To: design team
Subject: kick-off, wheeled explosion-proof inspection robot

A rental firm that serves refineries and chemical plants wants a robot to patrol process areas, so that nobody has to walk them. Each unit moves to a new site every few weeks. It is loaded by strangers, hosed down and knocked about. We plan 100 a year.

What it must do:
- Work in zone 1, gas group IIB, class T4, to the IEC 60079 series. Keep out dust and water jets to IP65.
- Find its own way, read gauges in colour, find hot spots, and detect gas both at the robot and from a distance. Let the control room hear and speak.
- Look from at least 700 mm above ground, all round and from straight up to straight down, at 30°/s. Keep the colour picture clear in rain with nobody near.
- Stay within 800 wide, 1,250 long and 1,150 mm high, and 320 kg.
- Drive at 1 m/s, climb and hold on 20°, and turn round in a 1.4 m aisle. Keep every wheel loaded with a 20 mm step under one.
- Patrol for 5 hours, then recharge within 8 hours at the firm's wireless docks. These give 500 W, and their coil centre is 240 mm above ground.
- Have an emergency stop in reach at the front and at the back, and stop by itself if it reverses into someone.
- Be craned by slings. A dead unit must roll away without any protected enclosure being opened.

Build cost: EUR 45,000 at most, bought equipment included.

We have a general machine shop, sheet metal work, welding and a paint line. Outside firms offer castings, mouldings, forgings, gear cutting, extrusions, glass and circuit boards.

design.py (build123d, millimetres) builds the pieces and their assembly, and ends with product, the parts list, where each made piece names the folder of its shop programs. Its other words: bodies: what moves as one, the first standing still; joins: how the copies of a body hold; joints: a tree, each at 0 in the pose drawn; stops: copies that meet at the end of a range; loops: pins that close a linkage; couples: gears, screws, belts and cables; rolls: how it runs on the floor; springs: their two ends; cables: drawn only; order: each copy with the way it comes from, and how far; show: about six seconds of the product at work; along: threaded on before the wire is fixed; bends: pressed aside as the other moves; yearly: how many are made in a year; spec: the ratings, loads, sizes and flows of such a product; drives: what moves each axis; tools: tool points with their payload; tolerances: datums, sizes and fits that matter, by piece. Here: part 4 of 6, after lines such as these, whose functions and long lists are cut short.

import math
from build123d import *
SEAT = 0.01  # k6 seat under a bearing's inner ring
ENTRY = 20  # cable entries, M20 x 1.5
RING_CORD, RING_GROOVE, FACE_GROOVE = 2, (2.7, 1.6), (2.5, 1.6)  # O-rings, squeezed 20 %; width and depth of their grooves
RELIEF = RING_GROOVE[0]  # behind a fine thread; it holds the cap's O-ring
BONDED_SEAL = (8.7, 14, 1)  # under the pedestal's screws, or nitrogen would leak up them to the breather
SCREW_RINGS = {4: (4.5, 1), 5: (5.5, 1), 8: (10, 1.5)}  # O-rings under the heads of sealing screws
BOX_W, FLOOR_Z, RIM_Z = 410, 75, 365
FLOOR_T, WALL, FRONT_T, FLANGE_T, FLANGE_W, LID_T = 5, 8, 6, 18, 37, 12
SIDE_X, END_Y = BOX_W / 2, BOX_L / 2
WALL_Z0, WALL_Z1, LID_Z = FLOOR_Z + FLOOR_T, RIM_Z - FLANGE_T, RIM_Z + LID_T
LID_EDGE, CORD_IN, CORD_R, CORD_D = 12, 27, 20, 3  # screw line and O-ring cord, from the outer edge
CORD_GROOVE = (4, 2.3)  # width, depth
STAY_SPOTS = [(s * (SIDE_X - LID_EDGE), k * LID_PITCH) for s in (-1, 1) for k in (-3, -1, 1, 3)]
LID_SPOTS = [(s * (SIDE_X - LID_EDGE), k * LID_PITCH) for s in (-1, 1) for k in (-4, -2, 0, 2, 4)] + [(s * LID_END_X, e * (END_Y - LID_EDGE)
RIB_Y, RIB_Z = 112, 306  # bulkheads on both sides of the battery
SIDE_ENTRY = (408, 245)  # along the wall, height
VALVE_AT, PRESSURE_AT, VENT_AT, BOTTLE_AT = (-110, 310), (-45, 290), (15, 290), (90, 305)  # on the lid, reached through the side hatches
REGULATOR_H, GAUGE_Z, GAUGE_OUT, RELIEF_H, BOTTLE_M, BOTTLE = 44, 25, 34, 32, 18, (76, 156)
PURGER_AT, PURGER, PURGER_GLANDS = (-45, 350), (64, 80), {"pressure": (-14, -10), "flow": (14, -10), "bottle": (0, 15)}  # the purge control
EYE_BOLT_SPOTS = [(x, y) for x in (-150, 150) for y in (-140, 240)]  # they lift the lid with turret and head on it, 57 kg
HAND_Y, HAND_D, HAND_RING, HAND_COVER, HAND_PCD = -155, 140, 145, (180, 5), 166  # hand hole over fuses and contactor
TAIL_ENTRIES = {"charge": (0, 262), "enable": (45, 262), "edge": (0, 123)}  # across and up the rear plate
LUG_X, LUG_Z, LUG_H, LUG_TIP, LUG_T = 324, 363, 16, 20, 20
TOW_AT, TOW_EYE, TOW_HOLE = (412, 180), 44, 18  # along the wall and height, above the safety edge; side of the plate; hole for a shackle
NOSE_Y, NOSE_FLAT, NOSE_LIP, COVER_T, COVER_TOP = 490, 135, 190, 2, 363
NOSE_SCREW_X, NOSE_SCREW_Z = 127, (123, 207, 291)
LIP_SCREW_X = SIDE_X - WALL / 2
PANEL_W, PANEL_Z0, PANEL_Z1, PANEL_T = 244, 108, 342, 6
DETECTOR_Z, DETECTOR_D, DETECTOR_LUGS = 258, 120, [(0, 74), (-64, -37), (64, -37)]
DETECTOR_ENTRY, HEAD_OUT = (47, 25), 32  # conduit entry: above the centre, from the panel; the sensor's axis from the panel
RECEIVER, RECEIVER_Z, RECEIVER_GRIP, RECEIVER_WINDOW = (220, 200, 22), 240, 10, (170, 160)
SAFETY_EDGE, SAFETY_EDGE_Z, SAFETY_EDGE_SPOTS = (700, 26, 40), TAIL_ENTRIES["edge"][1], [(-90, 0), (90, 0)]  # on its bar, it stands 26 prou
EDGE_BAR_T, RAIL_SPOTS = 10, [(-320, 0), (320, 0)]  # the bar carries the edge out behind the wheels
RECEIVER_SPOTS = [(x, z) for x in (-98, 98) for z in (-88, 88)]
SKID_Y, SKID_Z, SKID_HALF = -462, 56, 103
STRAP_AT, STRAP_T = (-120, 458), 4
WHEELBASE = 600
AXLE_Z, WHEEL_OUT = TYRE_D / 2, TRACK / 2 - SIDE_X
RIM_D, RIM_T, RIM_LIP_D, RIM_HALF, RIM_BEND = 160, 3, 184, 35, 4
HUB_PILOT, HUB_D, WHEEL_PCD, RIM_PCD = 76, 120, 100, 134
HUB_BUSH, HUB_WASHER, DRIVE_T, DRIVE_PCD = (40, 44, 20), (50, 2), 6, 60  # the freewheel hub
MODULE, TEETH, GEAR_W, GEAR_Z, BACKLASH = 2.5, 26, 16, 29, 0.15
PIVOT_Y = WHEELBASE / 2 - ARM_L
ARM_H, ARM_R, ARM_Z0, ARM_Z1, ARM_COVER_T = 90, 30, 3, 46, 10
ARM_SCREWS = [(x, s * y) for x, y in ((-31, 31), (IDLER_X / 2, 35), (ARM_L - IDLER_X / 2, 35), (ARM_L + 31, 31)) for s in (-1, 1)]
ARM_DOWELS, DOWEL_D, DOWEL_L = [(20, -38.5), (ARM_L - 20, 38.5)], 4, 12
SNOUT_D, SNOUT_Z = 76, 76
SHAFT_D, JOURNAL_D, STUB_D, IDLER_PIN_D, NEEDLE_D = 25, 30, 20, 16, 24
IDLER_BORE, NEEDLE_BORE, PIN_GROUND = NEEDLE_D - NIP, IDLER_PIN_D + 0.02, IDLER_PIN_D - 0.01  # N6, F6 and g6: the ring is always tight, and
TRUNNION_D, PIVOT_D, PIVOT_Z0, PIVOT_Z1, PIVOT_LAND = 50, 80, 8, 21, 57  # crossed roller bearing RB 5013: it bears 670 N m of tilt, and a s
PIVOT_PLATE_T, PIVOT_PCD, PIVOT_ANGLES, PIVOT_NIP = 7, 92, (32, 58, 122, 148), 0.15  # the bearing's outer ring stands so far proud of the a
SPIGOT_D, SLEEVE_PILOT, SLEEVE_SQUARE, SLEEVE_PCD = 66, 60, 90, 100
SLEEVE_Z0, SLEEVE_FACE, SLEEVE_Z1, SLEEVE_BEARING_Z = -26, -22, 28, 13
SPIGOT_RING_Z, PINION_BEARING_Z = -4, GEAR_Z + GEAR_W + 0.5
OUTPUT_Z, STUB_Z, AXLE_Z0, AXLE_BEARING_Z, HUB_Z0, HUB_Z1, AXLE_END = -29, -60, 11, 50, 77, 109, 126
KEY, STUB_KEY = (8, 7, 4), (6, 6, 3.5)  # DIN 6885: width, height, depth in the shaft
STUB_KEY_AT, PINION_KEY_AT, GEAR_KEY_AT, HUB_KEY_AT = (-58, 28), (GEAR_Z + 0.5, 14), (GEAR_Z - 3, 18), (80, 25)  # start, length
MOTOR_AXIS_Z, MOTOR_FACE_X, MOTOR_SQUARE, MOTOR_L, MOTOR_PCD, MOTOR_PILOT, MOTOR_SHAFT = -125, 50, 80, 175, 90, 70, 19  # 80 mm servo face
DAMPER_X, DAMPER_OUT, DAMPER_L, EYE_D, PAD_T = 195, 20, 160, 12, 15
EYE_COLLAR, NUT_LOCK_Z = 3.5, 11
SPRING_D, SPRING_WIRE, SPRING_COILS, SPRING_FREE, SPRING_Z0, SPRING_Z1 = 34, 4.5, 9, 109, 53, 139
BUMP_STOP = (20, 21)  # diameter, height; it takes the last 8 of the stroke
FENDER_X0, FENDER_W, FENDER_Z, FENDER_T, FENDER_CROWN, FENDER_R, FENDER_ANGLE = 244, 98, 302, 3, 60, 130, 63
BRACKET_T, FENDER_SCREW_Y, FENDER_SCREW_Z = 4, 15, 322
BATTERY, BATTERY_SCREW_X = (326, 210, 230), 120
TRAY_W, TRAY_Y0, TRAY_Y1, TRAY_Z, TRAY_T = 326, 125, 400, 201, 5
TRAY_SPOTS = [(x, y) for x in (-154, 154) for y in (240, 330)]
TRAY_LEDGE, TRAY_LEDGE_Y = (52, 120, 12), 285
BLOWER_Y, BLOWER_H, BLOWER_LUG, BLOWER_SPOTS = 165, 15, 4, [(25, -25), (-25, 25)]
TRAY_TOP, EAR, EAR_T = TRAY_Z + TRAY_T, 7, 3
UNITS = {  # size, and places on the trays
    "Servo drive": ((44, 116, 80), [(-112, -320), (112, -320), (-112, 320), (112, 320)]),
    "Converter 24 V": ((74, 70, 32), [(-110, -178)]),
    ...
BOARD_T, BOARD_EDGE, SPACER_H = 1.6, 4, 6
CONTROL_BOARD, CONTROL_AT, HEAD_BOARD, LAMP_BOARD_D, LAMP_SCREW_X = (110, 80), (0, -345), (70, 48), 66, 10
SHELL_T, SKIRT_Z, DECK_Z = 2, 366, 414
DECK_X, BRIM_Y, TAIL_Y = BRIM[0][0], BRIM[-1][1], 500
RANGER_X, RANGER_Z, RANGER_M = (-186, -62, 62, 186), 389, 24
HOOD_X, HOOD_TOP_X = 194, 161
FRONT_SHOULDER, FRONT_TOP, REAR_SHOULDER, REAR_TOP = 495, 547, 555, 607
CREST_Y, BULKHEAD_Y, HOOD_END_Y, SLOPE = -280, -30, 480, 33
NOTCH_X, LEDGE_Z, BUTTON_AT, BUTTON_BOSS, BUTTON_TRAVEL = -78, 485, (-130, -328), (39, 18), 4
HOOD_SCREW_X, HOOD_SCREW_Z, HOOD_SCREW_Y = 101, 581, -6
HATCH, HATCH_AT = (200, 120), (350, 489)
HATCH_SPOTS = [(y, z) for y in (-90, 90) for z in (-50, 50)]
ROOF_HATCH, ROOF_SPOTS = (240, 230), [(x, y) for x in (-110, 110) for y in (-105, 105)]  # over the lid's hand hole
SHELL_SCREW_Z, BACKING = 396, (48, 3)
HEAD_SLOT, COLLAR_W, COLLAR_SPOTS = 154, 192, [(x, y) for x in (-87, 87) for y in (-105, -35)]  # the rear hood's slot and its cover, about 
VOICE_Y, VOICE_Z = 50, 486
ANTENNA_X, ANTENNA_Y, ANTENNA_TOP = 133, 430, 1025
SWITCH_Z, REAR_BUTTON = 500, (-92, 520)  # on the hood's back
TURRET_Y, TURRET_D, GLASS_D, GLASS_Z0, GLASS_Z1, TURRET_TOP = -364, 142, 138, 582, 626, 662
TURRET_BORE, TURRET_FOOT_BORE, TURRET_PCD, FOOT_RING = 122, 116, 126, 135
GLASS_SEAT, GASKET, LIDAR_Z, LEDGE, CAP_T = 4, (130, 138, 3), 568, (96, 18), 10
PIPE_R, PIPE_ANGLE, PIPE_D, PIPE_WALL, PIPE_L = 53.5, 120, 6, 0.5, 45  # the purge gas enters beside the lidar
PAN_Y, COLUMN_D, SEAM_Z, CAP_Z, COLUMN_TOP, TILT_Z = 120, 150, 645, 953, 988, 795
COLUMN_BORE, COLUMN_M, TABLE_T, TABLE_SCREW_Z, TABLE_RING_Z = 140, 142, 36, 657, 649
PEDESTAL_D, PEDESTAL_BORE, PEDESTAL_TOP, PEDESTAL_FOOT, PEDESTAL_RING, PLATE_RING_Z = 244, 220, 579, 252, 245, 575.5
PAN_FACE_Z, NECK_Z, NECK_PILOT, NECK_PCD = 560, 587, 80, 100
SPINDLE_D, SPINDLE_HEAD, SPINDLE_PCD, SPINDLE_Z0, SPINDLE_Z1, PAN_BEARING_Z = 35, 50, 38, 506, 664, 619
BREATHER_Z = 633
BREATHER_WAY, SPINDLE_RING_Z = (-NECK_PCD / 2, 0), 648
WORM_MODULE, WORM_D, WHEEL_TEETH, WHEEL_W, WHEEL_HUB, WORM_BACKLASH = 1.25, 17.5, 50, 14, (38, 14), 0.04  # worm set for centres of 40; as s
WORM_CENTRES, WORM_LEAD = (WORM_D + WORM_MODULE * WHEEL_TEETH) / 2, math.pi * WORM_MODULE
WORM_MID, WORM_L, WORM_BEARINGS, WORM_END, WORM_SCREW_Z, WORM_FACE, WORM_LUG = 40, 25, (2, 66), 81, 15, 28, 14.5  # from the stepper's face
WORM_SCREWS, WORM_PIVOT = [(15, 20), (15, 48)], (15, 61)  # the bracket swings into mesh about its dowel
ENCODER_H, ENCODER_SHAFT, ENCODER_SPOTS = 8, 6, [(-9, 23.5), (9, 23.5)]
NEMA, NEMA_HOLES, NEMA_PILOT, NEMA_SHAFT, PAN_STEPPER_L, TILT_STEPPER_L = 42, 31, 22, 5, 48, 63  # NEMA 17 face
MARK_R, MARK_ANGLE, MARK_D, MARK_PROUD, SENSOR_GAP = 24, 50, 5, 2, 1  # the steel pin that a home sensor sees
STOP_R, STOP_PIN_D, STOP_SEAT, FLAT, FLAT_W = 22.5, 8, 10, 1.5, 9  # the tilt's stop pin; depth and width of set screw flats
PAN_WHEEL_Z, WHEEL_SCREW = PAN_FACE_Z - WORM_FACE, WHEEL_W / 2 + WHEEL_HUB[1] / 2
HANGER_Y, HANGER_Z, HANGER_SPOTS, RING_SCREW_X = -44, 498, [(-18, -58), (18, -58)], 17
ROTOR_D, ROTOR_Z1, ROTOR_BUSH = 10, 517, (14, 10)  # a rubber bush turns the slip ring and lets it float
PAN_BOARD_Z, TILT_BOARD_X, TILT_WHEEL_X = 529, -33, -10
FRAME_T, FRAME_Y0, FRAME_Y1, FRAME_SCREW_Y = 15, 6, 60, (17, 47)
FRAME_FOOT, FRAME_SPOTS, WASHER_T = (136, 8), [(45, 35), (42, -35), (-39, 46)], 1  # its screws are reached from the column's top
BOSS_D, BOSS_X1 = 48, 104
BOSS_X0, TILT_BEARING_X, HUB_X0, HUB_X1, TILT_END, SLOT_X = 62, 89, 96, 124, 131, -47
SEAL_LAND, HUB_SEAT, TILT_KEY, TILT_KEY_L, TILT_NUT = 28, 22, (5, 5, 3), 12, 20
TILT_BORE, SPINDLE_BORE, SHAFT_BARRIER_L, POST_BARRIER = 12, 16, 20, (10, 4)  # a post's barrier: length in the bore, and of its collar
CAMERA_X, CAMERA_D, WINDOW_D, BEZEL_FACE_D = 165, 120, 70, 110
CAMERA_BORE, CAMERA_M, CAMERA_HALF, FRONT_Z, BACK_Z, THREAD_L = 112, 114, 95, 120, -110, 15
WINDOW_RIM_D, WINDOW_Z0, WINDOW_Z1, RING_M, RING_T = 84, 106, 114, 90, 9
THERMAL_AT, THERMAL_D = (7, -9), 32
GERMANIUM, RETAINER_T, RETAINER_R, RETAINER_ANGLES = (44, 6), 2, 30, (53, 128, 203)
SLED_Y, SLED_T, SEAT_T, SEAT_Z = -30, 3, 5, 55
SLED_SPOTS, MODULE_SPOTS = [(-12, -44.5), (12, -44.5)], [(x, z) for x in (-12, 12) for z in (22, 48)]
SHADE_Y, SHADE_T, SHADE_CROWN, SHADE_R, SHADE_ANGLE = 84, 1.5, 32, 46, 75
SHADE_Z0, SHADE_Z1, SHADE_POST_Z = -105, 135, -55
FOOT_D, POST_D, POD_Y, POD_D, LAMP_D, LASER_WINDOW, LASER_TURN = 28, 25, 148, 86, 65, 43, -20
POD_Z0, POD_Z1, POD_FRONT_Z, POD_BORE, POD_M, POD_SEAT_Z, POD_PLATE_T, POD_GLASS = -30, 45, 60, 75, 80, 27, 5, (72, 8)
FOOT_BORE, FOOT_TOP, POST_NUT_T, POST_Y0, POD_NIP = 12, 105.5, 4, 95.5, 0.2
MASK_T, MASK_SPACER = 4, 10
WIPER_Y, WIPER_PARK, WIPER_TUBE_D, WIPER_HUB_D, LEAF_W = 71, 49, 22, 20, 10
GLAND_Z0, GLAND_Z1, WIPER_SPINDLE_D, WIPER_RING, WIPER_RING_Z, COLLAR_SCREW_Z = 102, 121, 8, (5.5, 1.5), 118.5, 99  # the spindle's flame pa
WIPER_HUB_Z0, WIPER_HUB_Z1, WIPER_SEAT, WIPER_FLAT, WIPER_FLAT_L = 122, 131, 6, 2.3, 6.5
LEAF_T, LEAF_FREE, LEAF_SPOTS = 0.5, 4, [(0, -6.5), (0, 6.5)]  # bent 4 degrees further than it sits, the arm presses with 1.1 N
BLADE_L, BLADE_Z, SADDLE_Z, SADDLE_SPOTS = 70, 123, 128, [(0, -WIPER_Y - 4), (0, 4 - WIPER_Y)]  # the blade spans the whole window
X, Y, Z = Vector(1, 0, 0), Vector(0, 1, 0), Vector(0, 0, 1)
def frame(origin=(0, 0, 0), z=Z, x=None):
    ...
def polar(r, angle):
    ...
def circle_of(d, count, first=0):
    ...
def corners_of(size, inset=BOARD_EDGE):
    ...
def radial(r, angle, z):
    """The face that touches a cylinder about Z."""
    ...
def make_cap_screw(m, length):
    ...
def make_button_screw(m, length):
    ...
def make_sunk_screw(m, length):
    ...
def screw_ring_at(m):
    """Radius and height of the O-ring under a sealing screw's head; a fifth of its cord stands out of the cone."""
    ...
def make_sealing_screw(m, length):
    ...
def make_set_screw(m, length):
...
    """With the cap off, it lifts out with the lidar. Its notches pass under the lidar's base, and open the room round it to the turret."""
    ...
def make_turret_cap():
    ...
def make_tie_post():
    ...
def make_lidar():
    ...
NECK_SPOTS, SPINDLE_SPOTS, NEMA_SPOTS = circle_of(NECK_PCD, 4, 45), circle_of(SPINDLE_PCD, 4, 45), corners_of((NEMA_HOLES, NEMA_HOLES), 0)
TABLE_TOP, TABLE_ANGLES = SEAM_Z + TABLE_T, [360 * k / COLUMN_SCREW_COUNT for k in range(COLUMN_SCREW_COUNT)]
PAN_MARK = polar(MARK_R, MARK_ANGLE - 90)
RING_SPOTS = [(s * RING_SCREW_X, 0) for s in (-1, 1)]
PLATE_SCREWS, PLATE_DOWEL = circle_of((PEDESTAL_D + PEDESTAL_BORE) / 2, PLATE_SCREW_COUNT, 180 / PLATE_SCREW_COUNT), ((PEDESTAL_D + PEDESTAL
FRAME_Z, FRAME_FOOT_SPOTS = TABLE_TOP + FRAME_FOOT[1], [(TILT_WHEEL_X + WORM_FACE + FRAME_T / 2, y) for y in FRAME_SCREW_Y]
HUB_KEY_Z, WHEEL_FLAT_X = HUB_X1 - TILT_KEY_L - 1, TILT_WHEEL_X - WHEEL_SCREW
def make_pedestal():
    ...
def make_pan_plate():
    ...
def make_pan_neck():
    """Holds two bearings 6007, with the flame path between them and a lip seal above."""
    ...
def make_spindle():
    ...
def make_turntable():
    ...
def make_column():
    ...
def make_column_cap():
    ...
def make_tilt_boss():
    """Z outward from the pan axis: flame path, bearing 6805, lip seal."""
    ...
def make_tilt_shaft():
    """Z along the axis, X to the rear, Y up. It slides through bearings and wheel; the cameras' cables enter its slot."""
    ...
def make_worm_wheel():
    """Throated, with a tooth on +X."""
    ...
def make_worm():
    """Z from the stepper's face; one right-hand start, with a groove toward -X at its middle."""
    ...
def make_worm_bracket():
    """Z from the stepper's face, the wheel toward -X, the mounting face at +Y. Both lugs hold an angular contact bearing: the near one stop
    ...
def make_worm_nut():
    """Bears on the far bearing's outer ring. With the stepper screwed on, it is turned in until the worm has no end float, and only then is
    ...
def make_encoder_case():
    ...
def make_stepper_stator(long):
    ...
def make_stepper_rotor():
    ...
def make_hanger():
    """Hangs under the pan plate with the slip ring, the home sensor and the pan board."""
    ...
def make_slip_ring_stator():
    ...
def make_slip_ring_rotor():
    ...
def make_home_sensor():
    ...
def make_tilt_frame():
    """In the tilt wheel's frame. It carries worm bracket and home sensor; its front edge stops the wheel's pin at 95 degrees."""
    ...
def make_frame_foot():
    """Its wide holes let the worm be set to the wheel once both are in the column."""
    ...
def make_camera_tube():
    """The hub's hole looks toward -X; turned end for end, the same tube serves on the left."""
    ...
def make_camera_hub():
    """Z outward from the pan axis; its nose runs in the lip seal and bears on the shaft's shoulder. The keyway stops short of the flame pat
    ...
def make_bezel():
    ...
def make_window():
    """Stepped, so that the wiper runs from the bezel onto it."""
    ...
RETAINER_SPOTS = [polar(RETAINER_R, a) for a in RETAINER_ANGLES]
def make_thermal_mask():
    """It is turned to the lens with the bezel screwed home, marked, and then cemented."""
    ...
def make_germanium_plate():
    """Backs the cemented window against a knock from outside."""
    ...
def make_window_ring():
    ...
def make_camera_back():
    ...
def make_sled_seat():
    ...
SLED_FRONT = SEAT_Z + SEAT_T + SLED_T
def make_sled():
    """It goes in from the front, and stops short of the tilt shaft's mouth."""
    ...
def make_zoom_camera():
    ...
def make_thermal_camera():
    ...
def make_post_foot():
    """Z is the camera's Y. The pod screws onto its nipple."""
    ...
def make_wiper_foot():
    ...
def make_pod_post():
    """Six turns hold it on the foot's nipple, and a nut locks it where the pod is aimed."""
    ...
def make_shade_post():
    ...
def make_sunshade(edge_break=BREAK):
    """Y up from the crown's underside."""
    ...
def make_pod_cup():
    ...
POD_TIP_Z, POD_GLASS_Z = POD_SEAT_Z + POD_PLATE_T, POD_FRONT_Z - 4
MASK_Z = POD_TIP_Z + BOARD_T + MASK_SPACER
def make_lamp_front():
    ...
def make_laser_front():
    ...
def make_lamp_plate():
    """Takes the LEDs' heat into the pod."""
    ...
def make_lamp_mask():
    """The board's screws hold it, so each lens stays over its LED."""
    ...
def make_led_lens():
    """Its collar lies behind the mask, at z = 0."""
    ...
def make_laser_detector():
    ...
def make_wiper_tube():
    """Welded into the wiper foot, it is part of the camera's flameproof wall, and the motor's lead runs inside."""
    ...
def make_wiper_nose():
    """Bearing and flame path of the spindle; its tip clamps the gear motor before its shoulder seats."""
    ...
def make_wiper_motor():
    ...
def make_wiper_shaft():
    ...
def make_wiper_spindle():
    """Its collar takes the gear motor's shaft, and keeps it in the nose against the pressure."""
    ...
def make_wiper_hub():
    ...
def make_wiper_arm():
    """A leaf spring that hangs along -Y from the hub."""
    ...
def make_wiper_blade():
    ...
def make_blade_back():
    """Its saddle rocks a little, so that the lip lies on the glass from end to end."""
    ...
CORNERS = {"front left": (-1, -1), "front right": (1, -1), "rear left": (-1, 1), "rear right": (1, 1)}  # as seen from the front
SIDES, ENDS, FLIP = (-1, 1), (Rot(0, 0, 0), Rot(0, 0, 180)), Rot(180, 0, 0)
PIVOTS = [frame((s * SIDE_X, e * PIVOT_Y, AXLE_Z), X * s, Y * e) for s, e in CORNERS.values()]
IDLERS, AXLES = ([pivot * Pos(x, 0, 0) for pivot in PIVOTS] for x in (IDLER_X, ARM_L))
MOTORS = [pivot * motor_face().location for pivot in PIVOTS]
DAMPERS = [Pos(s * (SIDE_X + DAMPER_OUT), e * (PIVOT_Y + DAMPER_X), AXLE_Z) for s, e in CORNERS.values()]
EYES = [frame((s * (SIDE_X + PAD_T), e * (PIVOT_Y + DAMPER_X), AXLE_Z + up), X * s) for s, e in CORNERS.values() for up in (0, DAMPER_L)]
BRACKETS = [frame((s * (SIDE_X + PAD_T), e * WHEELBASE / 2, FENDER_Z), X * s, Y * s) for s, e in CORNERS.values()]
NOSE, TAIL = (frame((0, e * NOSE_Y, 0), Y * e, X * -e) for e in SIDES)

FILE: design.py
DETECTOR, CHARGER, BUMPER = NOSE * Pos(0, DETECTOR_Z, PANEL_T), TAIL * Pos(0, RECEIVER_Z, PANEL_T), TAIL * Pos(0, SAFETY_EDGE_Z, PANEL_T + EDGE_BAR_T)
HATCHES = [frame((s * HOOD_X, *HATCH_AT), X * s, Y * s) for s in SIDES]
MICROPHONE, SPEAKER = (frame((s * HOOD_X, VOICE_Y, VOICE_Z), X * s) for s in SIDES)
ANTENNAS = [Pos(s * ANTENNA_X, ANTENNA_Y, REAR_TOP) for s in SIDES]
SWITCH = frame((0, HOOD_END_Y, SWITCH_Z), Y, X)
BUTTONS = [Pos(*BUTTON_AT, LEDGE_Z + BUTTON_BOSS[1]), frame((REAR_BUTTON[0], HOOD_END_Y, REAR_BUTTON[1]), Y, X)]
STEMS = [MICROPHONE, SPEAKER, *ANTENNAS, SWITCH]
TURRET, PAN = Pos(0, TURRET_Y, 0), Pos(0, PAN_Y, 0)
HAND_HOLE, ROOF, SLOPE_FACE = Pos(0, HAND_Y, LID_Z), Pos(0, HAND_Y, FRONT_TOP), slope_plane().location
BLOWERS = [Pos(0, e * BLOWER_Y, TRAY_Z) * end for e, end in zip(SIDES, ENDS[::-1])]
PAN_GEAR, TILT_GEAR = frame((0, PAN_Y, PAN_WHEEL_Z), Z, Y), frame((TILT_WHEEL_X, PAN_Y, TILT_Z), X, Y)  # at the wheel's centre, X toward the worm
TILT_AXIS = frame((0, PAN_Y, TILT_Z), X, Y)
WHEELS = [PAN_GEAR * Rot(0, 0, 180), TILT_GEAR]
WORMS = [gear * frame((WORM_CENTRES, WORM_MID, 0), -Y, X) for gear in (PAN_GEAR, TILT_GEAR)]
SENSORS = [wheel * Pos(*polar(MARK_R, MARK_ANGLE), s * (WHEEL_W / 2 + MARK_PROUD + SENSOR_GAP)) * turn for wheel, s, turn in zip(WHEELS, SIDES, (Rot(0, 0, 0), FLIP))]
BOSSES = [frame((0, PAN_Y, TILT_Z), X * s, -Y) for s in SIDES]
LEFT, RIGHT = CAMERAS = [frame((s * CAMERA_X, PAN_Y, TILT_Z), -Y, X) for s in SIDES]
POSTS = [camera * frame(z=Y, x=Z) for camera in CAMERAS]
LASER, LAMP = PODS = [camera * Pos(0, POD_Y, 0) for camera in CAMERAS]
WIPER = RIGHT * Pos(0, WIPER_Y, 0)
WIPER_ARM = WIPER * Rot(0, 0, -WIPER_PARK)
CONTROL = Pos(*CONTROL_AT, TRAY_TOP + SPACER_H)
HEAD_BOARDS = [frame((0, PAN_Y + HANGER_Y - SPACER_H, PAN_BOARD_Z), -Y, X), frame((TILT_BOARD_X, PAN_Y, FRAME_Z + SPACER_H), Z, Y)]
BOARD_POSTS = [board * Pos(*spot) for board, size in ((CONTROL, CONTROL_BOARD), *((b, HEAD_BOARD) for b in HEAD_BOARDS)) for spot in corners_of(size)]


def spread(places, spots, z=0, turn=Rot(0, 0, 0)):
    """Every spot, at height z, in every one of the places."""
    return [place * Pos(*spot, z) * turn for place in places for spot in spots]


def lifted(places, *heights):
    return [place * Pos(0, 0, z) for place in places for z in heights]


def keyed(places, d, key, at):
    return [place * radial(d / 2 - key[2], 0, at[0]).location for place in places]


def each(piece, places):
    return [place * piece for place in places]


def unit_places(name):
    """The rear drives are turned end for end."""
    return [Pos(*spot, TRAY_TOP) * ENDS[k > 1] for k, spot in enumerate(UNITS[name][1])]


def on_tray(name, fins=0):
    return each(make_unit(name, fins), unit_places(name))


BEARINGS = {  # name as sold, sizes, places
    "Sleeve bearing": ("ball bearing 6806-2RS", (JOURNAL_D, 42, 7), lifted(PIVOTS, SLEEVE_Z0, SLEEVE_BEARING_Z)),
    "Pivot bearing": ("sealed crossed roller bearing RB 5013 UU", (TRUNNION_D, PIVOT_D, PIVOT_Z1 - PIVOT_Z0), lifted(PIVOTS, PIVOT_Z0)),
    "Pinion bearing": ("ball bearing 16002", (15, 32, 8), lifted(PIVOTS, PINION_BEARING_Z)),
    "Axle bearing": ("BEARING 6004", (20, 42, 12), lifted(AXLES, AXLE_Z0)),
    "Wheel bearing": ("ball bearing 6206-2RS", (30, 62, 16), lifted(AXLES, AXLE_BEARING_Z)),
    "Pan bearing": ("ball bearing 6007-2RS", (35, 62, 14), lifted([PAN], PAN_FACE_Z, PAN_BEARING_Z)),
    "Tilt bearing": ("BEARING 6805", (25, 37, 7), lifted(BOSSES, TILT_BEARING_X)),
    "Worm bearing": ("sealed angular contact ball bearing 71900", (10, 22, 6), lifted(WORMS, *WORM_BEARINGS)),
}


def rings(name, make):
    return each(make(*BEARINGS[name][1]), BEARINGS[name][2])


HERE = [Pos(0, 0, 0)]
# Every screw but the hubs' drive screws is set with medium thread locker, as are the worm, pivot and tilt nuts, which no join names
# The flameproof threads take non-setting grease and no locker, and their covers are drawn up with a pin or hook spanner.
SCREWS = {  # standard, size, length, places
    "Lid screw": ("ISO4762", 8, 20, spread(HERE, LID_SPOTS, LID_Z)),
    "Stay screw": ("ISO4762", 8, 25, spread(HERE, STAY_SPOTS, LID_Z + BRACKET_T)),
    "Hand cover screw": ("ISO4762", 4, 12, spread([HAND_HOLE], HAND_SPOTS, HAND_COVER[1])),
    "Cover screw": ("ISO7380", 4, 10, [end * frame((s * x, -y, z), -Y) for end in ENDS
                                       for x, y in ((NOSE_SCREW_X, NOSE_Y), (LIP_SCREW_X, END_Y + COVER_T)) for s in SIDES for z in NOSE_SCREW_Z]),
    "Detector screw": ("ISO7380", 6, 16, spread([DETECTOR], DETECTOR_LUGS, 10)),
    "Receiver screw": ("ISO4762", 6, 16, spread([CHARGER], RECEIVER_SPOTS, RECEIVER_GRIP)),
    "Edge screw": ("ISO4762", 6, 25, spread([BUMPER], SAFETY_EDGE_SPOTS, PANEL_T)),
    "Rail screw": ("ISO4762", 6, 16, spread([BUMPER], RAIL_SPOTS, PANEL_T)),
    "Strap screw": ("ISO7380", 6, 12, [Pos(*STRAP_AT, FLOOR_Z - 5.6) * FLIP]),
    "Sleeve screw": ("sealing", 8, 35, spread(PIVOTS, SLEEVE_SPOTS)),
    "Motor screw": ("ISO4762", 6, 20, spread(MOTORS, circle_of(MOTOR_PCD, 4, 45), -10, FLIP)),
    "Pivot screw": ("ISO10642", 4, 16, spread(PIVOTS, PIVOT_SPOTS, PIVOT_Z0 - PIVOT_PLATE_T, FLIP)),
    "Arm screw": ("ISO4762", 5, 16, spread(PIVOTS, ARM_SCREWS, ARM_Z1 + ARM_COVER_T - 5)),
    "Eye screw": ("ISO4762", 8, 25, lifted(EYES, 2 * (DAMPER_OUT - PAD_T) + EYE_COLLAR)),
    "Fender screw": ("ISO4762", 6, 16, spread(BRACKETS, [(s * FENDER_SCREW_Y, FENDER_SCREW_Z - FENDER_Z) for s in SIDES], BRACKET_T)),
    "Drive screw": ("ISO4762", 8, 20, spread(AXLES, DRIVE_SPOTS, HUB_Z1)),
    "Wheel bolt": ("ISO4017", 10, 16, spread(AXLES, circle_of(WHEEL_PCD, 4, 45), WHEEL_OUT + RIM_T)),
    "Rim bolt": ("ISO4762", 6, 16, spread(AXLES, RIM_SPOTS, WHEEL_OUT - RIM_T, FLIP)),
    "Nut set screw": ("ISO4026", 5, 8, [axle * radial(ENTRY / 2 + 8, 90, HUB_Z1 + NUT_LOCK_Z).location for axle in AXLES]),  # with a brass tip
    "Battery screw": ("ISO4762", 5, 12, spread(HERE, [(a * BATTERY_SCREW_X, b * RIB_Y) for a in SIDES for b in SIDES], RIB_Z + EAR_T)),
    "Tray screw": ("ISO4762", 6, 16, spread(HERE, [(x, e * y) for e in SIDES for x, y in TRAY_SPOTS], TRAY_TOP)),
    "Blower screw": ("ISO4762", 3, 8, spread(BLOWERS, BLOWER_SPOTS, -BLOWER_LUG, FLIP)),
    "Unit screw": ("ISO4762", 4, 8, spread(HERE, UNIT_SCREWS, TRAY_TOP + EAR_T)),
    "Board screw": ("ISO4762", 3, 12, lifted(BOARD_POSTS, BOARD_T)),
    "Shell screw": ("ISO7380", 4, 6, [frame((math.copysign(DECK_X, x), y, SHELL_SCREW_Z), (x, 0, 0)) for x, y in STAY_SPOTS]),
    "Hood screw": ("ISO7380", 4, 6, [frame((s * HOOD_SCREW_X, y, z), way) for y, z, way in ((BULKHEAD_Y, HOOD_SCREW_Z, -Y), (HOOD_SCREW_Y, REAR_TOP, Z)) for s in SIDES]),
    "Hatch screw": ("ISO7380", 4, 6, spread(HATCHES, HATCH_SPOTS, SHELL_T) + spread([ROOF], ROOF_SPOTS, SHELL_T)),
    "Trim screw": ("ISO7380", 3, 6, spread([SLOPE_FACE], TRIM_HOLES, 2 * SHELL_T)),
    "Collar screw": ("ISO7380", 4, 6, spread([PAN], COLLAR_SPOTS, REAR_TOP + SHELL_T)),
    "Turret screw": ("ISO4762", 5, 20, spread([TURRET], TURRET_SPOTS, RIM_Z, FLIP)),
    "Lidar screw": ("ISO4762", 6, 10, spread([TURRET], LIDAR_SPOTS, PLATE_Z, FLIP)),
    "Lidar plate screw": ("ISO4762", 4, 12, spread([TURRET], PLATE_SPOTS, LIDAR_Z)),
    "Tie screw": ("ISO4026", 4, 20, spread([TURRET], TIE_SPOTS, PLATE_Z + 10)),
    "Cap screw": ("sealing", 4, 20, spread([TURRET], TIE_SPOTS, TURRET_TOP)),
    "Pedestal screw": ("ISO4762", 8, 25, spread([PAN], PEDESTAL_SPOTS, RIM_Z - BONDED_SEAL[2], FLIP)),
    "Plate screw": ("ISO4762", 6, 20, spread([PAN], PLATE_SCREWS, NECK_Z)),
    "Neck screw": ("ISO4762", 8, 35, spread([PAN], NECK_SPOTS, PAN_FACE_Z + 8.5, FLIP)),
    "Hanger screw": ("ISO4762", 5, 12, spread([PAN], HANGER_SPOTS, PAN_FACE_Z - BRACKET_T, FLIP)),
    "Slip ring screw": ("ISO4762", 3, 6, spread([PAN], RING_SPOTS, HANGER_Z - 2.5, FLIP)),
    "Table screw": ("ISO4762", 5, 20, spread([PAN], SPINDLE_SPOTS, TABLE_TOP - 5.5)),
    "Foot screw": ("ISO10642", 6, 20, spread([PAN], FRAME_FOOT_SPOTS, TABLE_TOP, FLIP)),
    "Frame screw": ("ISO4762", 5, 20, spread([PAN], FRAME_SPOTS, FRAME_Z + WASHER_T)),
    "Column screw": ("sealing", 5, 12, [PAN * radial(COLUMN_D / 2, angle, TABLE_SCREW_Z).location for angle in TABLE_ANGLES]),
    "Stepper screw": ("ISO4762", 3, 14, spread(WORMS, NEMA_SPOTS, 10)),
    "Bracket screw": ("ISO4762", 5, 20, [worm * frame((x, WORM_FACE - 8, z), -Y) for worm in WORMS for x, z in WORM_SCREWS]),
    "Encoder screw": ("ISO4762", 3, 14, spread(WORMS, ENCODER_SPOTS, WORM_END + ENCODER_H)),
    "Worm set screw": ("ISO4026", 3, 4, [worm * radial(2 + 4, -90, WORM_SCREW_Z).location for worm in WORMS]),
    "Wheel set screw": ("ISO4026", 8, 8, [wheel * radial(SHAFT_D / 2 - FLAT + 8, 90, -WHEEL_SCREW).location for wheel in WHEELS]),
    "Sled screw": ("ISO4762", 4, 8, spread(CAMERAS, SLED_SPOTS, SLED_FRONT)),
    "Module screw": ("ISO7380", 3, 8, [camera * frame((x, SLED_Y - SLED_T, z), -Y) for camera in CAMERAS for x, z in MODULE_SPOTS]),
    "Shade screw": ("ISO7380", 5, 10, spread(POSTS, [(SHADE_POST_Z, 0)], SHADE_Y + SHADE_T)),
    "Germanium screw": ("ISO7380", 3, 8, spread([LEFT], RETAINER_SPOTS, WINDOW_Z0 - RETAINER_T, FLIP)),
    "Lamp screw": ("ISO4762", 3, 20, spread([LAMP], LAMP_SPOTS, POD_SEAT_Z, FLIP)),
    "Spindle set screw": ("ISO4026", 3, 4, [WIPER_ARM * radial(1.5 + 4, 0, COLLAR_SCREW_Z).location]),
    "Arm set screw": ("ISO4026", 3, 6, [WIPER_ARM * radial(WIPER_FLAT + 6, 0, (WIPER_HUB_Z0 + WIPER_HUB_Z1) / 2).location]),
    "Leaf screw": ("ISO7380", 3, 6, spread([WIPER_ARM], LEAF_SPOTS, WIPER_HUB_Z1 + LEAF_T)),
    "Blade screw": ("ISO7380", 3, 4, spread([WIPER_ARM], SADDLE_SPOTS, SADDLE_Z + LEAF_T)),
}


def screws(name):
    standard, m, length, places = SCREWS[name]
    make = {"ISO4762": make_cap_screw, "ISO7380": make_button_screw, "ISO10642": make_sunk_screw, "ISO4026": make_set_screw,
            "ISO4017": make_wheel_bolt, "sealing": make_sealing_screw}[standard]
    return each(make(m, length), places)


def screw_rings(name):
    _, m, _, places = SCREWS[name]
    return each(make_o_ring(*SCREW_RINGS[m]), lifted(places, screw_ring_at(m)[1]))


IN_FACE = RING_CORD / 2 - FACE_GROOVE[1]
O_RINGS = {  # bore, places
    "Spigot ring": (SPIGOT_D - 2 * RING_CORD, lifted(PIVOTS, SPIGOT_RING_Z)),
    "Hand cover ring": (HAND_RING, lifted([HAND_HOLE], IN_FACE)),
    "Foot ring": (FOOT_RING, lifted([TURRET], FOOT_Z + IN_FACE) + lifted([PAN], NECK_Z + IN_FACE)),
    "Pedestal ring": (PEDESTAL_RING, lifted([PAN], FOOT_Z + IN_FACE)),
    "Plate ring": (PEDESTAL_BORE - 2 * RING_CORD, lifted([PAN], PLATE_RING_Z)),
    "Spindle ring": (SPINDLE_HEAD - 2 * RING_CORD, lifted([PAN], SPINDLE_RING_Z)),
    "Table ring": (COLUMN_M - 2 * RING_CORD, lifted([PAN], TABLE_RING_Z)),
    "Cap ring": (COLUMN_M + 1 - 2 * RING_CORD, lifted([PAN], CAP_Z - RELIEF / 2)),
    "Camera ring": (CAMERA_M + 1 - 2 * RING_CORD, lifted(CAMERAS, CAMERA_HALF - RELIEF / 2, RELIEF / 2 - CAMERA_HALF)),
    "Pod ring": (POD_M + 1 - 2 * RING_CORD, lifted(PODS, POD_Z1 + POD_NIP - RELIEF / 2)),
}


def o_rings(name):
    return each(make_o_ring(O_RINGS[name][0]), O_RINGS[name][1])


if __name__ == "__main__":
    assembly = Compound(children=[
        Pos(0, 0, FLOOR_Z) * make_floor(),  # Floor-1
        *each(make_side_plate(), [frame((s * (SIDE_X - WALL), 0, 0), X * s, Y * s) for s in SIDES]),  # Side plate
        frame((0, FRONT_T - END_Y, 0), -Y, X) * make_front_plate(),  # Front plate-1
        frame((0, END_Y - WALL, 0), Y, -X) * make_rear_plate(),  # Rear plate-1
        *each(make_bulkhead(), [end * frame((0, WALL / 2 - RIB_Y, 0), -Y, X) for end in ENDS]),  # Bulkhead
        Pos(0, 0, WALL_Z1) * make_rim_flange(),  # Rim flange-1
        *each(make_tray_ledge(), [Pos(0, e * TRAY_LEDGE_Y, TRAY_Z - TRAY_LEDGE[2]) * ENDS[s < 0] for s, e in CORNERS.values()]),  # Tray ledge
        *each(make_nose_rib(), [frame((s * NOSE_SCREW_X, e * END_Y, 0), X * e, Y * e) for e in SIDES for s in SIDES]),  # Nose rib
        *each(make_corner_pad(), [frame((s * (SIDE_X + PAD_T / 2), e * PIVOT_Y, 0), X * e, Y * e) for s, e in CORNERS.values()]),  # Corner pad
        *each(make_lifting_lug(), [frame((s * SIDE_X, e * WHEELBASE / 2, LUG_Z), Y * -s, X * s) for s, e in CORNERS.values()]),  # Lifting lug
        *each(make_towing_eye(), [frame((s * SIDE_X, e * TOW_AT[0], TOW_AT[1]), Z * (s * e), X * s) for s, e in CORNERS.values()]),  # Towing eye
        Pos(0, SKID_Y, FLOOR_Z) * make_skid(),  # Skid-1
        Pos(*STRAP_AT, FLOOR_Z) * make_earthing_strap(),  # Earthing strap-1
        Pos(*STRAP_AT, FLOOR_Z - 5.6) * make_ring(6.4, 12, 1.6),  # Strap washer-1
        Pos(0, 0, RIM_Z - CORD_GROOVE[1] + CORD_D / 2) * make_lid_cord(),  # Lid cord-1
        Pos(0, 0, RIM_Z) * make_lid(),  # Lid-1
        HAND_HOLE * make_hand_cover(),  # Hand cover-1
        *each(make_lid_socket(), spread(HERE, LID_SOCKETS.values(), LID_Z)),  # Lid socket
        *each(make_lead_plug(), spread(HERE, LID_SOCKETS.values(), LID_Z)),  # Lead plug
        *each(make_gland(), [Pos(*LIDAR_ENTRY, LID_Z), *(frame((x, END_Y, z), Y) for x, z in TAIL_ENTRIES.values())]),  # Gland
        *each(make_eye_bolt(), spread(HERE, EYE_BOLT_SPOTS, LID_Z)),  # Eye bolt
        frame((-SIDE_X, -SIDE_ENTRY[0], SIDE_ENTRY[1]), -X, -Y) * make_elbow(),  # Conduit elbow-1
        frame((SIDE_X, *SIDE_ENTRY), X) * make_blanking_plug(),  # Blanking plug-1
        Pos(*VALVE_AT, LID_Z) * make_purge_valve(),  # Purge valve-1
        Pos(*PURGER_AT, LID_Z) * make_purge_controller(),  # Purge controller-1
        Pos(*PRESSURE_AT, LID_Z) * make_pressure_switch(),  # Pressure switch-1
        Pos(*VENT_AT, LID_Z) * make_relief_valve(),  # Relief valve-1
        Pos(*BOTTLE_AT, LID_Z) * make_regulator(),  # Regulator-1
        Pos(*BOTTLE_AT, LID_Z + REGULATOR_H) * make_bottle(),  # Nitrogen bottle-1

        *each(make_end_cover(), ENDS),  # End cover
        NOSE * make_nose_panel(),  # Nose panel-1
        TAIL * make_tail_panel(),  # Tail panel-1
        CHARGER * make_receiver(),  # Charge receiver-1
        BUMPER * Pos(0, 0, -EDGE_BAR_T) * make_edge_bar(),  # Edge bar-1
        BUMPER * make_safety_edge(),  # Safety edge-1
        DETECTOR * make_detector_case(),  # Gas detector-1
        DETECTOR * Pos(0, 0, 64) * make_detector_window(),  # Detector window-1
        DETECTOR * frame((0, -13 - DETECTOR_D / 2, HEAD_OUT), -Y) * make_detector_head(),  # Detector head-1
        DETECTOR * frame((-6 - DETECTOR_D / 2, *DETECTOR_ENTRY), -X) * make_detector_union(),  # Detector union-1
        DETECTOR * frame((6 + DETECTOR_D / 2, *DETECTOR_ENTRY), X) * make_nut(8, 19, 6),  # Detector plug-1
        *each(make_sleeve(), PIVOTS),  # Sleeve
        *each(make_lip_seal(JOURNAL_D, 42, 7), lifted(PIVOTS, SLEEVE_Z1 - 7)),  # Shaft seal
        *each(make_pivot_nut(), PIVOTS),  # Pivot nut
        *each(make_drive_shaft(), PIVOTS),  # Drive shaft
        *each(make_key(STUB_KEY, STUB_KEY_AT[1]), keyed(PIVOTS, STUB_D, STUB_KEY, STUB_KEY_AT)),  # Reducer key
        *each(make_key(KEY, PINION_KEY_AT[1]), keyed(PIVOTS, SHAFT_D, KEY, PINION_KEY_AT)),  # Pinion key
        *each(make_reducer_case(), PIVOTS),  # Reducer case
        *each(make_reducer_output(), PIVOTS),  # Reducer output
        *each(make_reducer_input(), MOTORS),  # Reducer input
        *each(make_servo_stator(), MOTORS),  # Servo stator
        *each(make_servo_rotor(), MOTORS),  # Servo rotor
        *each(make_swing_arm(), PIVOTS),  # Swing arm
        *each(make_pivot_plate(), spread(PIVOTS, [(0, 0)], PIVOT_Z0, FLIP)),  # Pivot plate
        *each(make_arm_cover(), PIVOTS),  # Arm cover
        *each(make_pin(DOWEL_D, DOWEL_L), spread(PIVOTS, ARM_DOWELS, ARM_Z1 - 7)),  # Arm dowel
        *each(make_gear(), lifted(PIVOTS + AXLES, GEAR_Z)),  # Gear
        *each(make_idler(), spread(IDLERS, [(0, 0)], GEAR_Z, Rot(0, 0, 180 / TEETH))),  # Idler
        *each(make_ring(NEEDLE_BORE, NEEDLE_D, GEAR_W), lifted(IDLERS, GEAR_Z)),  # Needle bearing
        *each(make_pin(PIN_GROUND, 40), lifted(IDLERS, GEAR_Z - 17)),  # Idler pin
        *each(make_axle(), AXLES),  # Axle
        *each(make_key(KEY, GEAR_KEY_AT[1]), keyed(AXLES, SHAFT_D, KEY, GEAR_KEY_AT)),  # Gear key
        *each(make_key(KEY, HUB_KEY_AT[1]), keyed(AXLES, SHAFT_D, KEY, HUB_KEY_AT)),  # Hub key
        *each(make_lip_seal(30, 47, 7), lifted(AXLES, SNOUT_Z - 7.5)),  # Hub seal
        *each(make_wheel_hub(), AXLES),  # Wheel hub
        *each(make_ring(*HUB_BUSH), lifted(AXLES, DRIVE_Z0 + 2)),  # Hub bush
        *each(make_drive_flange(), AXLES),  # Drive flange
        *each(make_hub_washer(), lifted(AXLES, HUB_Z0)),  # Hub washer
        *each(make_hub_nut(), lifted(AXLES, HUB_Z1)),  # Hub nut
        *each(make_rim_half(), [axle * Pos(0, 0, WHEEL_OUT) * turn for axle in AXLES for turn in (FLIP, Rot(0, 0, 0))]),  # Rim half
        *each(make_tyre(), lifted(AXLES, WHEEL_OUT)),  # Tyre
        *each(make_nut(6, 10, 5.2), spread(AXLES, RIM_SPOTS, WHEEL_OUT + RIM_T)),  # Rim nut
        *each(make_damper_body(), DAMPERS),  # Damper body
        *each(make_damper_rod(), DAMPERS),  # Damper rod
        *each(make_ring(8, *BUMP_STOP), lifted(DAMPERS, SPRING_Z1 - 8 - BUMP_STOP[1])),  # Bump stop
        *each(make_spring(), lifted(DAMPERS, SPRING_Z0)),  # Spring
        *each(make_nut(RING_NUT, 30, 5), lifted(DAMPERS, SPRING_Z0 - 5, SPRING_Z0 - 10)),  # Preload ring
        *each(make_eye_sleeve(), EYES),  # Eye sleeve
        *each(make_fender_bracket(), BRACKETS),  # Fender bracket
        *each(make_fender(), lifted(BRACKETS, FENDER_X0 - SIDE_X - PAD_T)),  # Fender
        Pos(0, 0, WALL_Z0) * make_battery(),  # Battery-1
        Pos(0, 0, TRAY_Z) * make_front_tray(),  # Front tray-1
        Pos(0, 0, TRAY_Z) * make_rear_tray(),  # Rear tray-1
        *on_tray("Servo drive", fins=4),  # Servo drive
        *on_tray("Converter 24 V", fins=8),  # Converter 24 V
        *on_tray("Converter 12 V", fins=8),  # Converter 12 V
        *on_tray("Contactor"),  # Contactor
        *on_tray("Fuse holder"),  # Fuse holder
        *on_tray("Bus block"),  # Bus block
        *on_tray("Edge relay"),  # Edge relay
        *on_tray("Computer", fins=14),  # Computer
        *on_tray("Ethernet switch"),  # Ethernet switch
        *on_tray("Radio"),  # Radio
        *on_tray("Lidar interface"),  # Lidar interface
        *on_tray("Zener barrier"),  # Zener barrier
        *on_tray("Charge fuse"),  # Charge fuse
        *on_tray("Antenna isolator"),  # Antenna isolator
        *each(make_blower(), BLOWERS),  # Blower
        CONTROL * make_control_board(),  # Control board-1
        *each(make_head_board(), HEAD_BOARDS),  # Head board
        *each(make_ring(3.2, 6, SPACER_H), lifted(BOARD_POSTS, -SPACER_H)),  # Board spacer
        *each(make_shell_stay(), [frame((x, y, LID_Z), Z, (x, 0, 0)) for x, y in STAY_SPOTS]),  # Shell stay
        Pos(0, 0, 0) * make_deck(),  # Deck-1
        Pos(0, 0, 0) * make_rear_deck(),  # Rear deck-1
        Pos(0, 0, 0) * make_fascia(),  # Fascia-1
        Pos(0, 0, 0) * make_step_cover(),  # Step cover-1
        Pos(0, 0, 0) * make_front_hood(),  # Front hood-1
        SLOPE_FACE * make_slope_plate(),  # Slope plate-1
        SLOPE_FACE * Pos(0, 0, SHELL_T) * make_turret_trim(),  # Turret trim-1
        *each(make_clinch_nut(3), spread([SLOPE_FACE], TRIM_HOLES, 0, FLIP)),  # Trim nut
        Pos(0, 0, 0) * make_notch_tray(),  # Notch tray-1
        frame((NOTCH_X, 0, 0), X, Y) * make_notch_cheek(),  # Notch cheek-1
        Pos(*BUTTON_AT, LEDGE_Z) * make_button_boss(),  # Button boss-1
        Pos(0, 0, 0) * make_rear_hood(),  # Rear hood-1
        frame((0, BULKHEAD_Y + SHELL_T, 0), -Y, X) * make_hood_front(),  # Hood front-1
        frame((0, HOOD_END_Y, 0), -Y, X) * make_hood_back(),  # Hood back-1
        *each(make_hood_angle(), [Pos(s * HOOD_SCREW_X, 0, 0) for s in SIDES]),  # Hood angle
        PAN * Pos(0, 0, REAR_TOP) * make_hood_collar(),  # Hood collar-1
        *each(make_hatch(), HATCHES),  # Hatch
        ROOF * make_roof_hatch(),  # Roof hatch-1
        *each(make_clinch_nut(4), spread(HATCHES, HATCH_SPOTS, -SHELL_T, FLIP) + spread([ROOF], ROOF_SPOTS, -SHELL_T, FLIP)),  # Hatch nut
        *each(make_clinch_nut(4), spread([PAN], COLLAR_SPOTS, REAR_TOP - SHELL_T, FLIP)),  # Collar nut
        *each(make_ranger(), [face.location for face in RANGERS]),  # Ranger
        *each(make_nut(RANGER_M, 30, 5), lifted([face.location for face in RANGERS], -SHELL_T - 5)),  # Ranger nut
        RANGERS[5].location * Pos(6, 0, -98) * make_cable_clip(),  # Cable clip-1
        *each(make_stop_body(), BUTTONS),  # Stop switch
        *each(make_stop_mushroom(), BUTTONS),  # Stop mushroom
        BUTTONS[1] * Pos(0, 0, -SHELL_T - 5) * make_nut(RANGER_M, 30, 5),  # Stop nut-1
        MICROPHONE * make_microphone_stem(),  # Microphone stem-1
        MICROPHONE * make_microphone(),  # Microphone-1
        SPEAKER * make_speaker(),  # Speaker-1
        *each(make_antenna(), ANTENNAS),  # Antenna
        SWITCH * make_main_switch(),  # Main switch-1
        *each(make_backing_washer(), lifted(STEMS, -SHELL_T - BACKING[1])),  # Backing washer
        *each(make_nut(ENTRY, 26, 5), lifted(STEMS, -SHELL_T - BACKING[1] - 5)),  # Stem nut
        TURRET * make_turret(),  # Turret-1
        TURRET * Pos(*PIPE_SPOT, PLATE_Z - PIPE_L) * make_purge_pipe(),  # Purge pipe-1
        TURRET * Pos(0, 0, LIDAR_Z) * make_lidar(),  # Lidar-1
        TURRET * Pos(0, 0, PLATE_Z) * make_lidar_plate(),  # Lidar plate-1
        *each(make_tie_post(), spread([TURRET], TIE_SPOTS, PLATE_Z)),  # Tie post
        TURRET * Pos(0, 0, GASKET_Z) * make_ring(*GASKET),  # Glass gasket-1
        TURRET * Pos(0, 0, GLASS_Z0 - GLASS_SEAT) * make_ring(TURRET_BORE, GLASS_D, GLASS_Z1 - GLASS_Z0 + 2 * GLASS_SEAT),  # Lidar glass-1
        TURRET * make_turret_cap(),  # Turret cap-1
        PAN * make_pedestal(),  # Pedestal-1
        PAN * make_pan_plate(),  # Pan plate-1
        PAN * Pos(*PLATE_DOWEL, PEDESTAL_TOP - DOWEL_L / 2) * make_pin(DOWEL_D, DOWEL_L),  # Plate dowel-1
        PAN * make_pan_neck(),  # Pan neck-1
        PAN * radial(COLUMN_D / 2, 180, BREATHER_Z).location * make_breather(),  # Breather-1
        PAN * Pos(0, 0, SEAM_Z - 8.5) * make_lip_seal(SPINDLE_HEAD, 62, 7),  # Pan seal-1
        PAN * make_spindle(),  # Spindle-1
        PAN * Pos(0, 0, PAN_FACE_Z - 1.5) * make_circlip(33, 42, 1.5),  # Spindle circlip-1
        PAN * make_hanger(),  # Hanger-1
        PAN * Pos(0, 0, HANGER_Z) * make_slip_ring_stator(),  # Slip ring stator-1
        PAN * Pos(0, 0, HANGER_Z) * make_slip_ring_rotor(),  # Slip ring rotor-1
        PAN * Pos(0, 0, SPINDLE_Z0) * make_ring(ROTOR_D - 0.3, ROTOR_BUSH[0] + 0.3, ROTOR_BUSH[1]),  # Rotor bush-1
        *each(make_worm_wheel(), WHEELS),  # Worm wheel
        *each(make_pin(MARK_D, WHEEL_W + MARK_PROUD), [wheel * Pos(*polar(MARK_R, MARK_ANGLE), -WHEEL_W / 2 - low) for wheel, low in zip(WHEELS, (MARK_PROUD, 0))]),  # Home pin
        *each(make_worm(), WORMS),  # Worm
        *each(make_worm_bracket(), WORMS),  # Worm bracket
        *each(make_worm_nut(), WORMS),  # Worm nut
        *each(make_pin(DOWEL_D, DOWEL_L), [worm * frame((WORM_PIVOT[0], WORM_FACE - 8, WORM_PIVOT[1]), Y) for worm in WORMS]),  # Bracket dowel
        WORMS[0] * make_stepper_stator(PAN_STEPPER_L),  # Pan stepper-1
        WORMS[1] * make_stepper_stator(TILT_STEPPER_L),  # Tilt stepper-1
        WORMS[0] * make_stepper_rotor(),  # Pan stepper rotor-1
        WORMS[1] * make_stepper_rotor(),  # Tilt stepper rotor-1
        *each(make_encoder_case(), lifted(WORMS, WORM_END)),  # Encoder case
        *each(make_ring(ENCODER_SHAFT - 0.02, 20, 3), lifted(WORMS, WORM_END + 2.5)),  # Encoder disc
        *each(make_home_sensor(), SENSORS),  # Home sensor
        *each(make_nut(8, 13, 4), lifted([PAN * Pos(*PAN_MARK)], HANGER_Z - 4, HANGER_Z + BRACKET_T) + lifted([TILT_GEAR * Pos(*polar(MARK_R, MARK_ANGLE))], WORM_FACE + FRAME_T, WORM_FACE - 4)),  # Sensor nut
        PAN * make_turntable(),  # Turntable-1
        PAN * Pos(0, 0, TABLE_TOP) * make_frame_foot(),  # Frame foot-1
        *each(make_ring(5.3, 10, WASHER_T), spread([PAN], FRAME_SPOTS, FRAME_Z)),  # Frame washer
        TILT_GEAR * make_tilt_frame(),  # Tilt frame-1
        PAN * make_column(),  # Column-1
        PAN * make_column_cap(),  # Column cap-1
        *each(make_tilt_boss(), BOSSES),  # Tilt boss
        *each(make_lip_seal(SEAL_LAND, 37, 6), lifted(BOSSES, BOSS_X1 - 6.5)),  # Tilt seal
        TILT_AXIS * make_tilt_shaft(),  # Tilt shaft-1
        *each(make_key(TILT_KEY, TILT_KEY_L), keyed(BOSSES, HUB_SEAT, TILT_KEY, (HUB_KEY_Z + 0.5,))),  # Tilt key
        *each(make_shaft_nut(), lifted(BOSSES, HUB_X1)),  # Tilt nut
        TILT_GEAR * Pos(-STOP_R, 0, WHEEL_W / 2 - STOP_SEAT) * make_pin(STOP_PIN_D + SEAT, 40),  # Stop pin-1
        *each(make_camera_hub(), BOSSES),  # Camera hub
        *each(make_camera_tube(), [LEFT * Rot(0, 180, 0), RIGHT]),  # Camera tube
        *each(make_bezel(), CAMERAS),  # Bezel
        *each(make_window_ring(), CAMERAS),  # Window ring
        *each(make_camera_back(), CAMERAS),  # Camera back
        RIGHT * make_window(),  # Window-1
        LEFT * make_thermal_mask(),  # Thermal mask-1
        LEFT * Pos(*THERMAL_AT, WINDOW_Z0) * make_pin(*GERMANIUM),  # Germanium window-1
        LEFT * Pos(0, 0, WINDOW_Z0 - RETAINER_T) * make_germanium_plate(),  # Germanium plate-1
        *each(make_sled_seat(), lifted(CAMERAS, SEAT_Z)),  # Sled seat
        *each(make_sled(), CAMERAS),  # Sled
        LEFT * make_thermal_camera(),  # Thermal camera-1
        RIGHT * make_zoom_camera(),  # Zoom camera-1
        POSTS[0] * make_post_foot(),  # Post foot-1
        POSTS[1] * make_wiper_foot(),  # Wiper foot-1
        PAN * Pos(0, 0, SPINDLE_Z1) * make_barrier("Spindle barrier", SPINDLE_BORE, TABLE_TOP - SPINDLE_Z1),  # Spindle barrier-1
        BOSSES[0] * Pos(0, 0, TILT_END - SHAFT_BARRIER_L) * make_barrier("Thermal barrier", TILT_BORE, SHAFT_BARRIER_L),  # Thermal barrier-1
        BOSSES[1] * Pos(0, 0, TILT_END - SHAFT_BARRIER_L) * make_barrier("Zoom barrier", TILT_BORE, SHAFT_BARRIER_L),  # Zoom barrier-1
        POSTS[0] * Pos(0, 0, CAMERA_BORE / 2 - 3) * make_barrier("Laser barrier", FOOT_BORE, *POST_BARRIER),  # Laser barrier-1
        POSTS[1] * Pos(0, 0, CAMERA_BORE / 2 - 3) * make_barrier("Lamp barrier", FOOT_BORE, *POST_BARRIER),  # Lamp barrier-1
        *each(make_shade_post(), spread(POSTS, [(SHADE_POST_Z, 0)], CAMERA_D / 2)),  # Shade post
        *each(make_sunshade(), spread(CAMERAS, [(0, SHADE_Y)])),  # Sunshade
        *each(make_ring(ENTRY + 0.1, FOOT_D, WASHER_T), lifted(POSTS, SHADE_Y + SHADE_T)),  # Post washer
        *each(make_nut(ENTRY, 24, POST_NUT_T), lifted(POSTS, SHADE_Y + SHADE_T + WASHER_T, POST_Y0 - POST_NUT_T)),  # Post nut
        *each(make_pod_post(), POSTS),  # Pod post
        *each(make_pod_cup(), PODS),  # Pod cup
        LASER * Pos(0, 0, POD_GLASS_Z - POD_GLASS[1]) * make_pin(*POD_GLASS),  # Laser window-1
        LAMP * Pos(0, 0, POD_GLASS_Z - POD_GLASS[1]) * make_pin(*POD_GLASS),  # Lamp window-1
        LAMP * Pos(0, 0, MASK_Z) * make_lamp_mask(),  # Lamp mask-1
        *each(make_ring(3.2, 6, MASK_SPACER), spread([LAMP], LAMP_SPOTS, MASK_Z - MASK_SPACER)),  # Mask spacer
        LASER * Rot(0, 0, LASER_TURN) * make_laser_front(),  # Laser front-1
        LASER * make_laser_detector(),  # Laser detector-1
        LAMP * make_lamp_front(),  # Lamp front-1
        LAMP * make_lamp_plate(),  # Lamp plate-1
        LAMP * Pos(0, 0, POD_TIP_Z) * make_lamp_board(),  # Lamp board-1
        *each(make_led_lens(), spread([LAMP], LED_SPOTS, MASK_Z)),  # LED lens
        WIPER * make_wiper_tube(),  # Wiper tube-1
        WIPER * make_wiper_motor(),  # Wiper motor-1
        WIPER * make_wiper_nose(),  # Wiper nose-1
        WIPER_ARM * make_wiper_shaft(),  # Wiper shaft-1
        WIPER_ARM * make_wiper_spindle(),  # Wiper spindle-1
        WIPER_ARM * Pos(0, 0, WIPER_RING_Z) * make_o_ring(*WIPER_RING),  # Wiper ring-1
        WIPER_ARM * make_wiper_hub(),  # Wiper hub-1
        WIPER_ARM * make_wiper_arm(),  # Wiper arm-1
        WIPER_ARM * make_wiper_blade(),  # Wiper blade-1
        WIPER_ARM * make_blade_back(),  # Blade back-1
        *o_rings("Spigot ring"),  # Spigot ring
        *o_rings("Hand cover ring"),  # Hand cover ring
        *o_rings("Foot ring"),  # Foot ring
        *o_rings("Pedestal ring"),  # Pedestal ring
        *o_rings("Plate ring"),  # Plate ring
        *o_rings("Spindle ring"),  # Spindle ring
        *o_rings("Table ring"),  # Table ring
        *o_rings("Cap ring"),  # Cap ring
        *o_rings("Camera ring"),  # Camera ring
        *o_rings("Pod ring"),  # Pod ring
        *rings("Sleeve bearing", make_inner_ring),  # Sleeve bearing inner
        *rings("Sleeve bearing", make_outer_ring),  # Sleeve bearing outer
        *rings("Pivot bearing", make_inner_ring),  # Pivot bearing inner
        *rings("Pivot bearing", make_outer_ring),  # Pivot bearing outer
        *rings("Pinion bearing", make_inner_ring),  # Pinion bearing inner
        *rings("Pinion bearing", make_outer_ring),  # Pinion bearing outer
        *rings("Axle bearing", make_inner_ring),  # Axle bearing inner
        *rings("Axle bearing", make_outer_ring),  # Axle bearing outer
        *rings("Wheel bearing", make_inner_ring),  # Wheel bearing inner

        *rings("Wheel bearing", make_outer_ring),  # Wheel bearing outer
        *rings("Pan bearing", make_inner_ring),  # Pan bearing inner
        *rings("Pan bearing", make_outer_ring),  # Pan bearing outer
        *rings("Tilt bearing", make_inner_ring),  # Tilt bearing inner
        *rings("Tilt bearing", make_outer_ring),  # Tilt bearing outer
        *rings("Worm bearing", make_inner_ring),  # Worm bearing inner
        *rings("Worm bearing", make_outer_ring),  # Worm bearing outer
        *screws("Lid screw"),  # Lid screw
        *screws("Stay screw"),  # Stay screw
        *screws("Hand cover screw"),  # Hand cover screw
        *screws("Cover screw"),  # Cover screw
        *screws("Detector screw"),  # Detector screw
        *screws("Receiver screw"),  # Receiver screw
        *screws("Edge screw"),  # Edge screw
        *screws("Rail screw"),  # Rail screw
        *screws("Strap screw"),  # Strap screw
        *screws("Sleeve screw"),  # Sleeve screw
        *screw_rings("Sleeve screw"),  # Sleeve screw ring
        *screws("Motor screw"),  # Motor screw
        *screws("Pivot screw"),  # Pivot screw
        *screws("Arm screw"),  # Arm screw
        *screws("Eye screw"),  # Eye screw
        *screws("Fender screw"),  # Fender screw
        *screws("Drive screw"),  # Drive screw
        *screws("Wheel bolt"),  # Wheel bolt
        *screws("Rim bolt"),  # Rim bolt
        *screws("Nut set screw"),  # Nut set screw
        *screws("Battery screw"),  # Battery screw
        *screws("Tray screw"),  # Tray screw
        *screws("Blower screw"),  # Blower screw
        *screws("Unit screw"),  # Unit screw
        *screws("Board screw"),  # Board screw
        *screws("Shell screw"),  # Shell screw
        *screws("Hood screw"),  # Hood screw
        *screws("Hatch screw"),  # Hatch screw
        *screws("Trim screw"),  # Trim screw
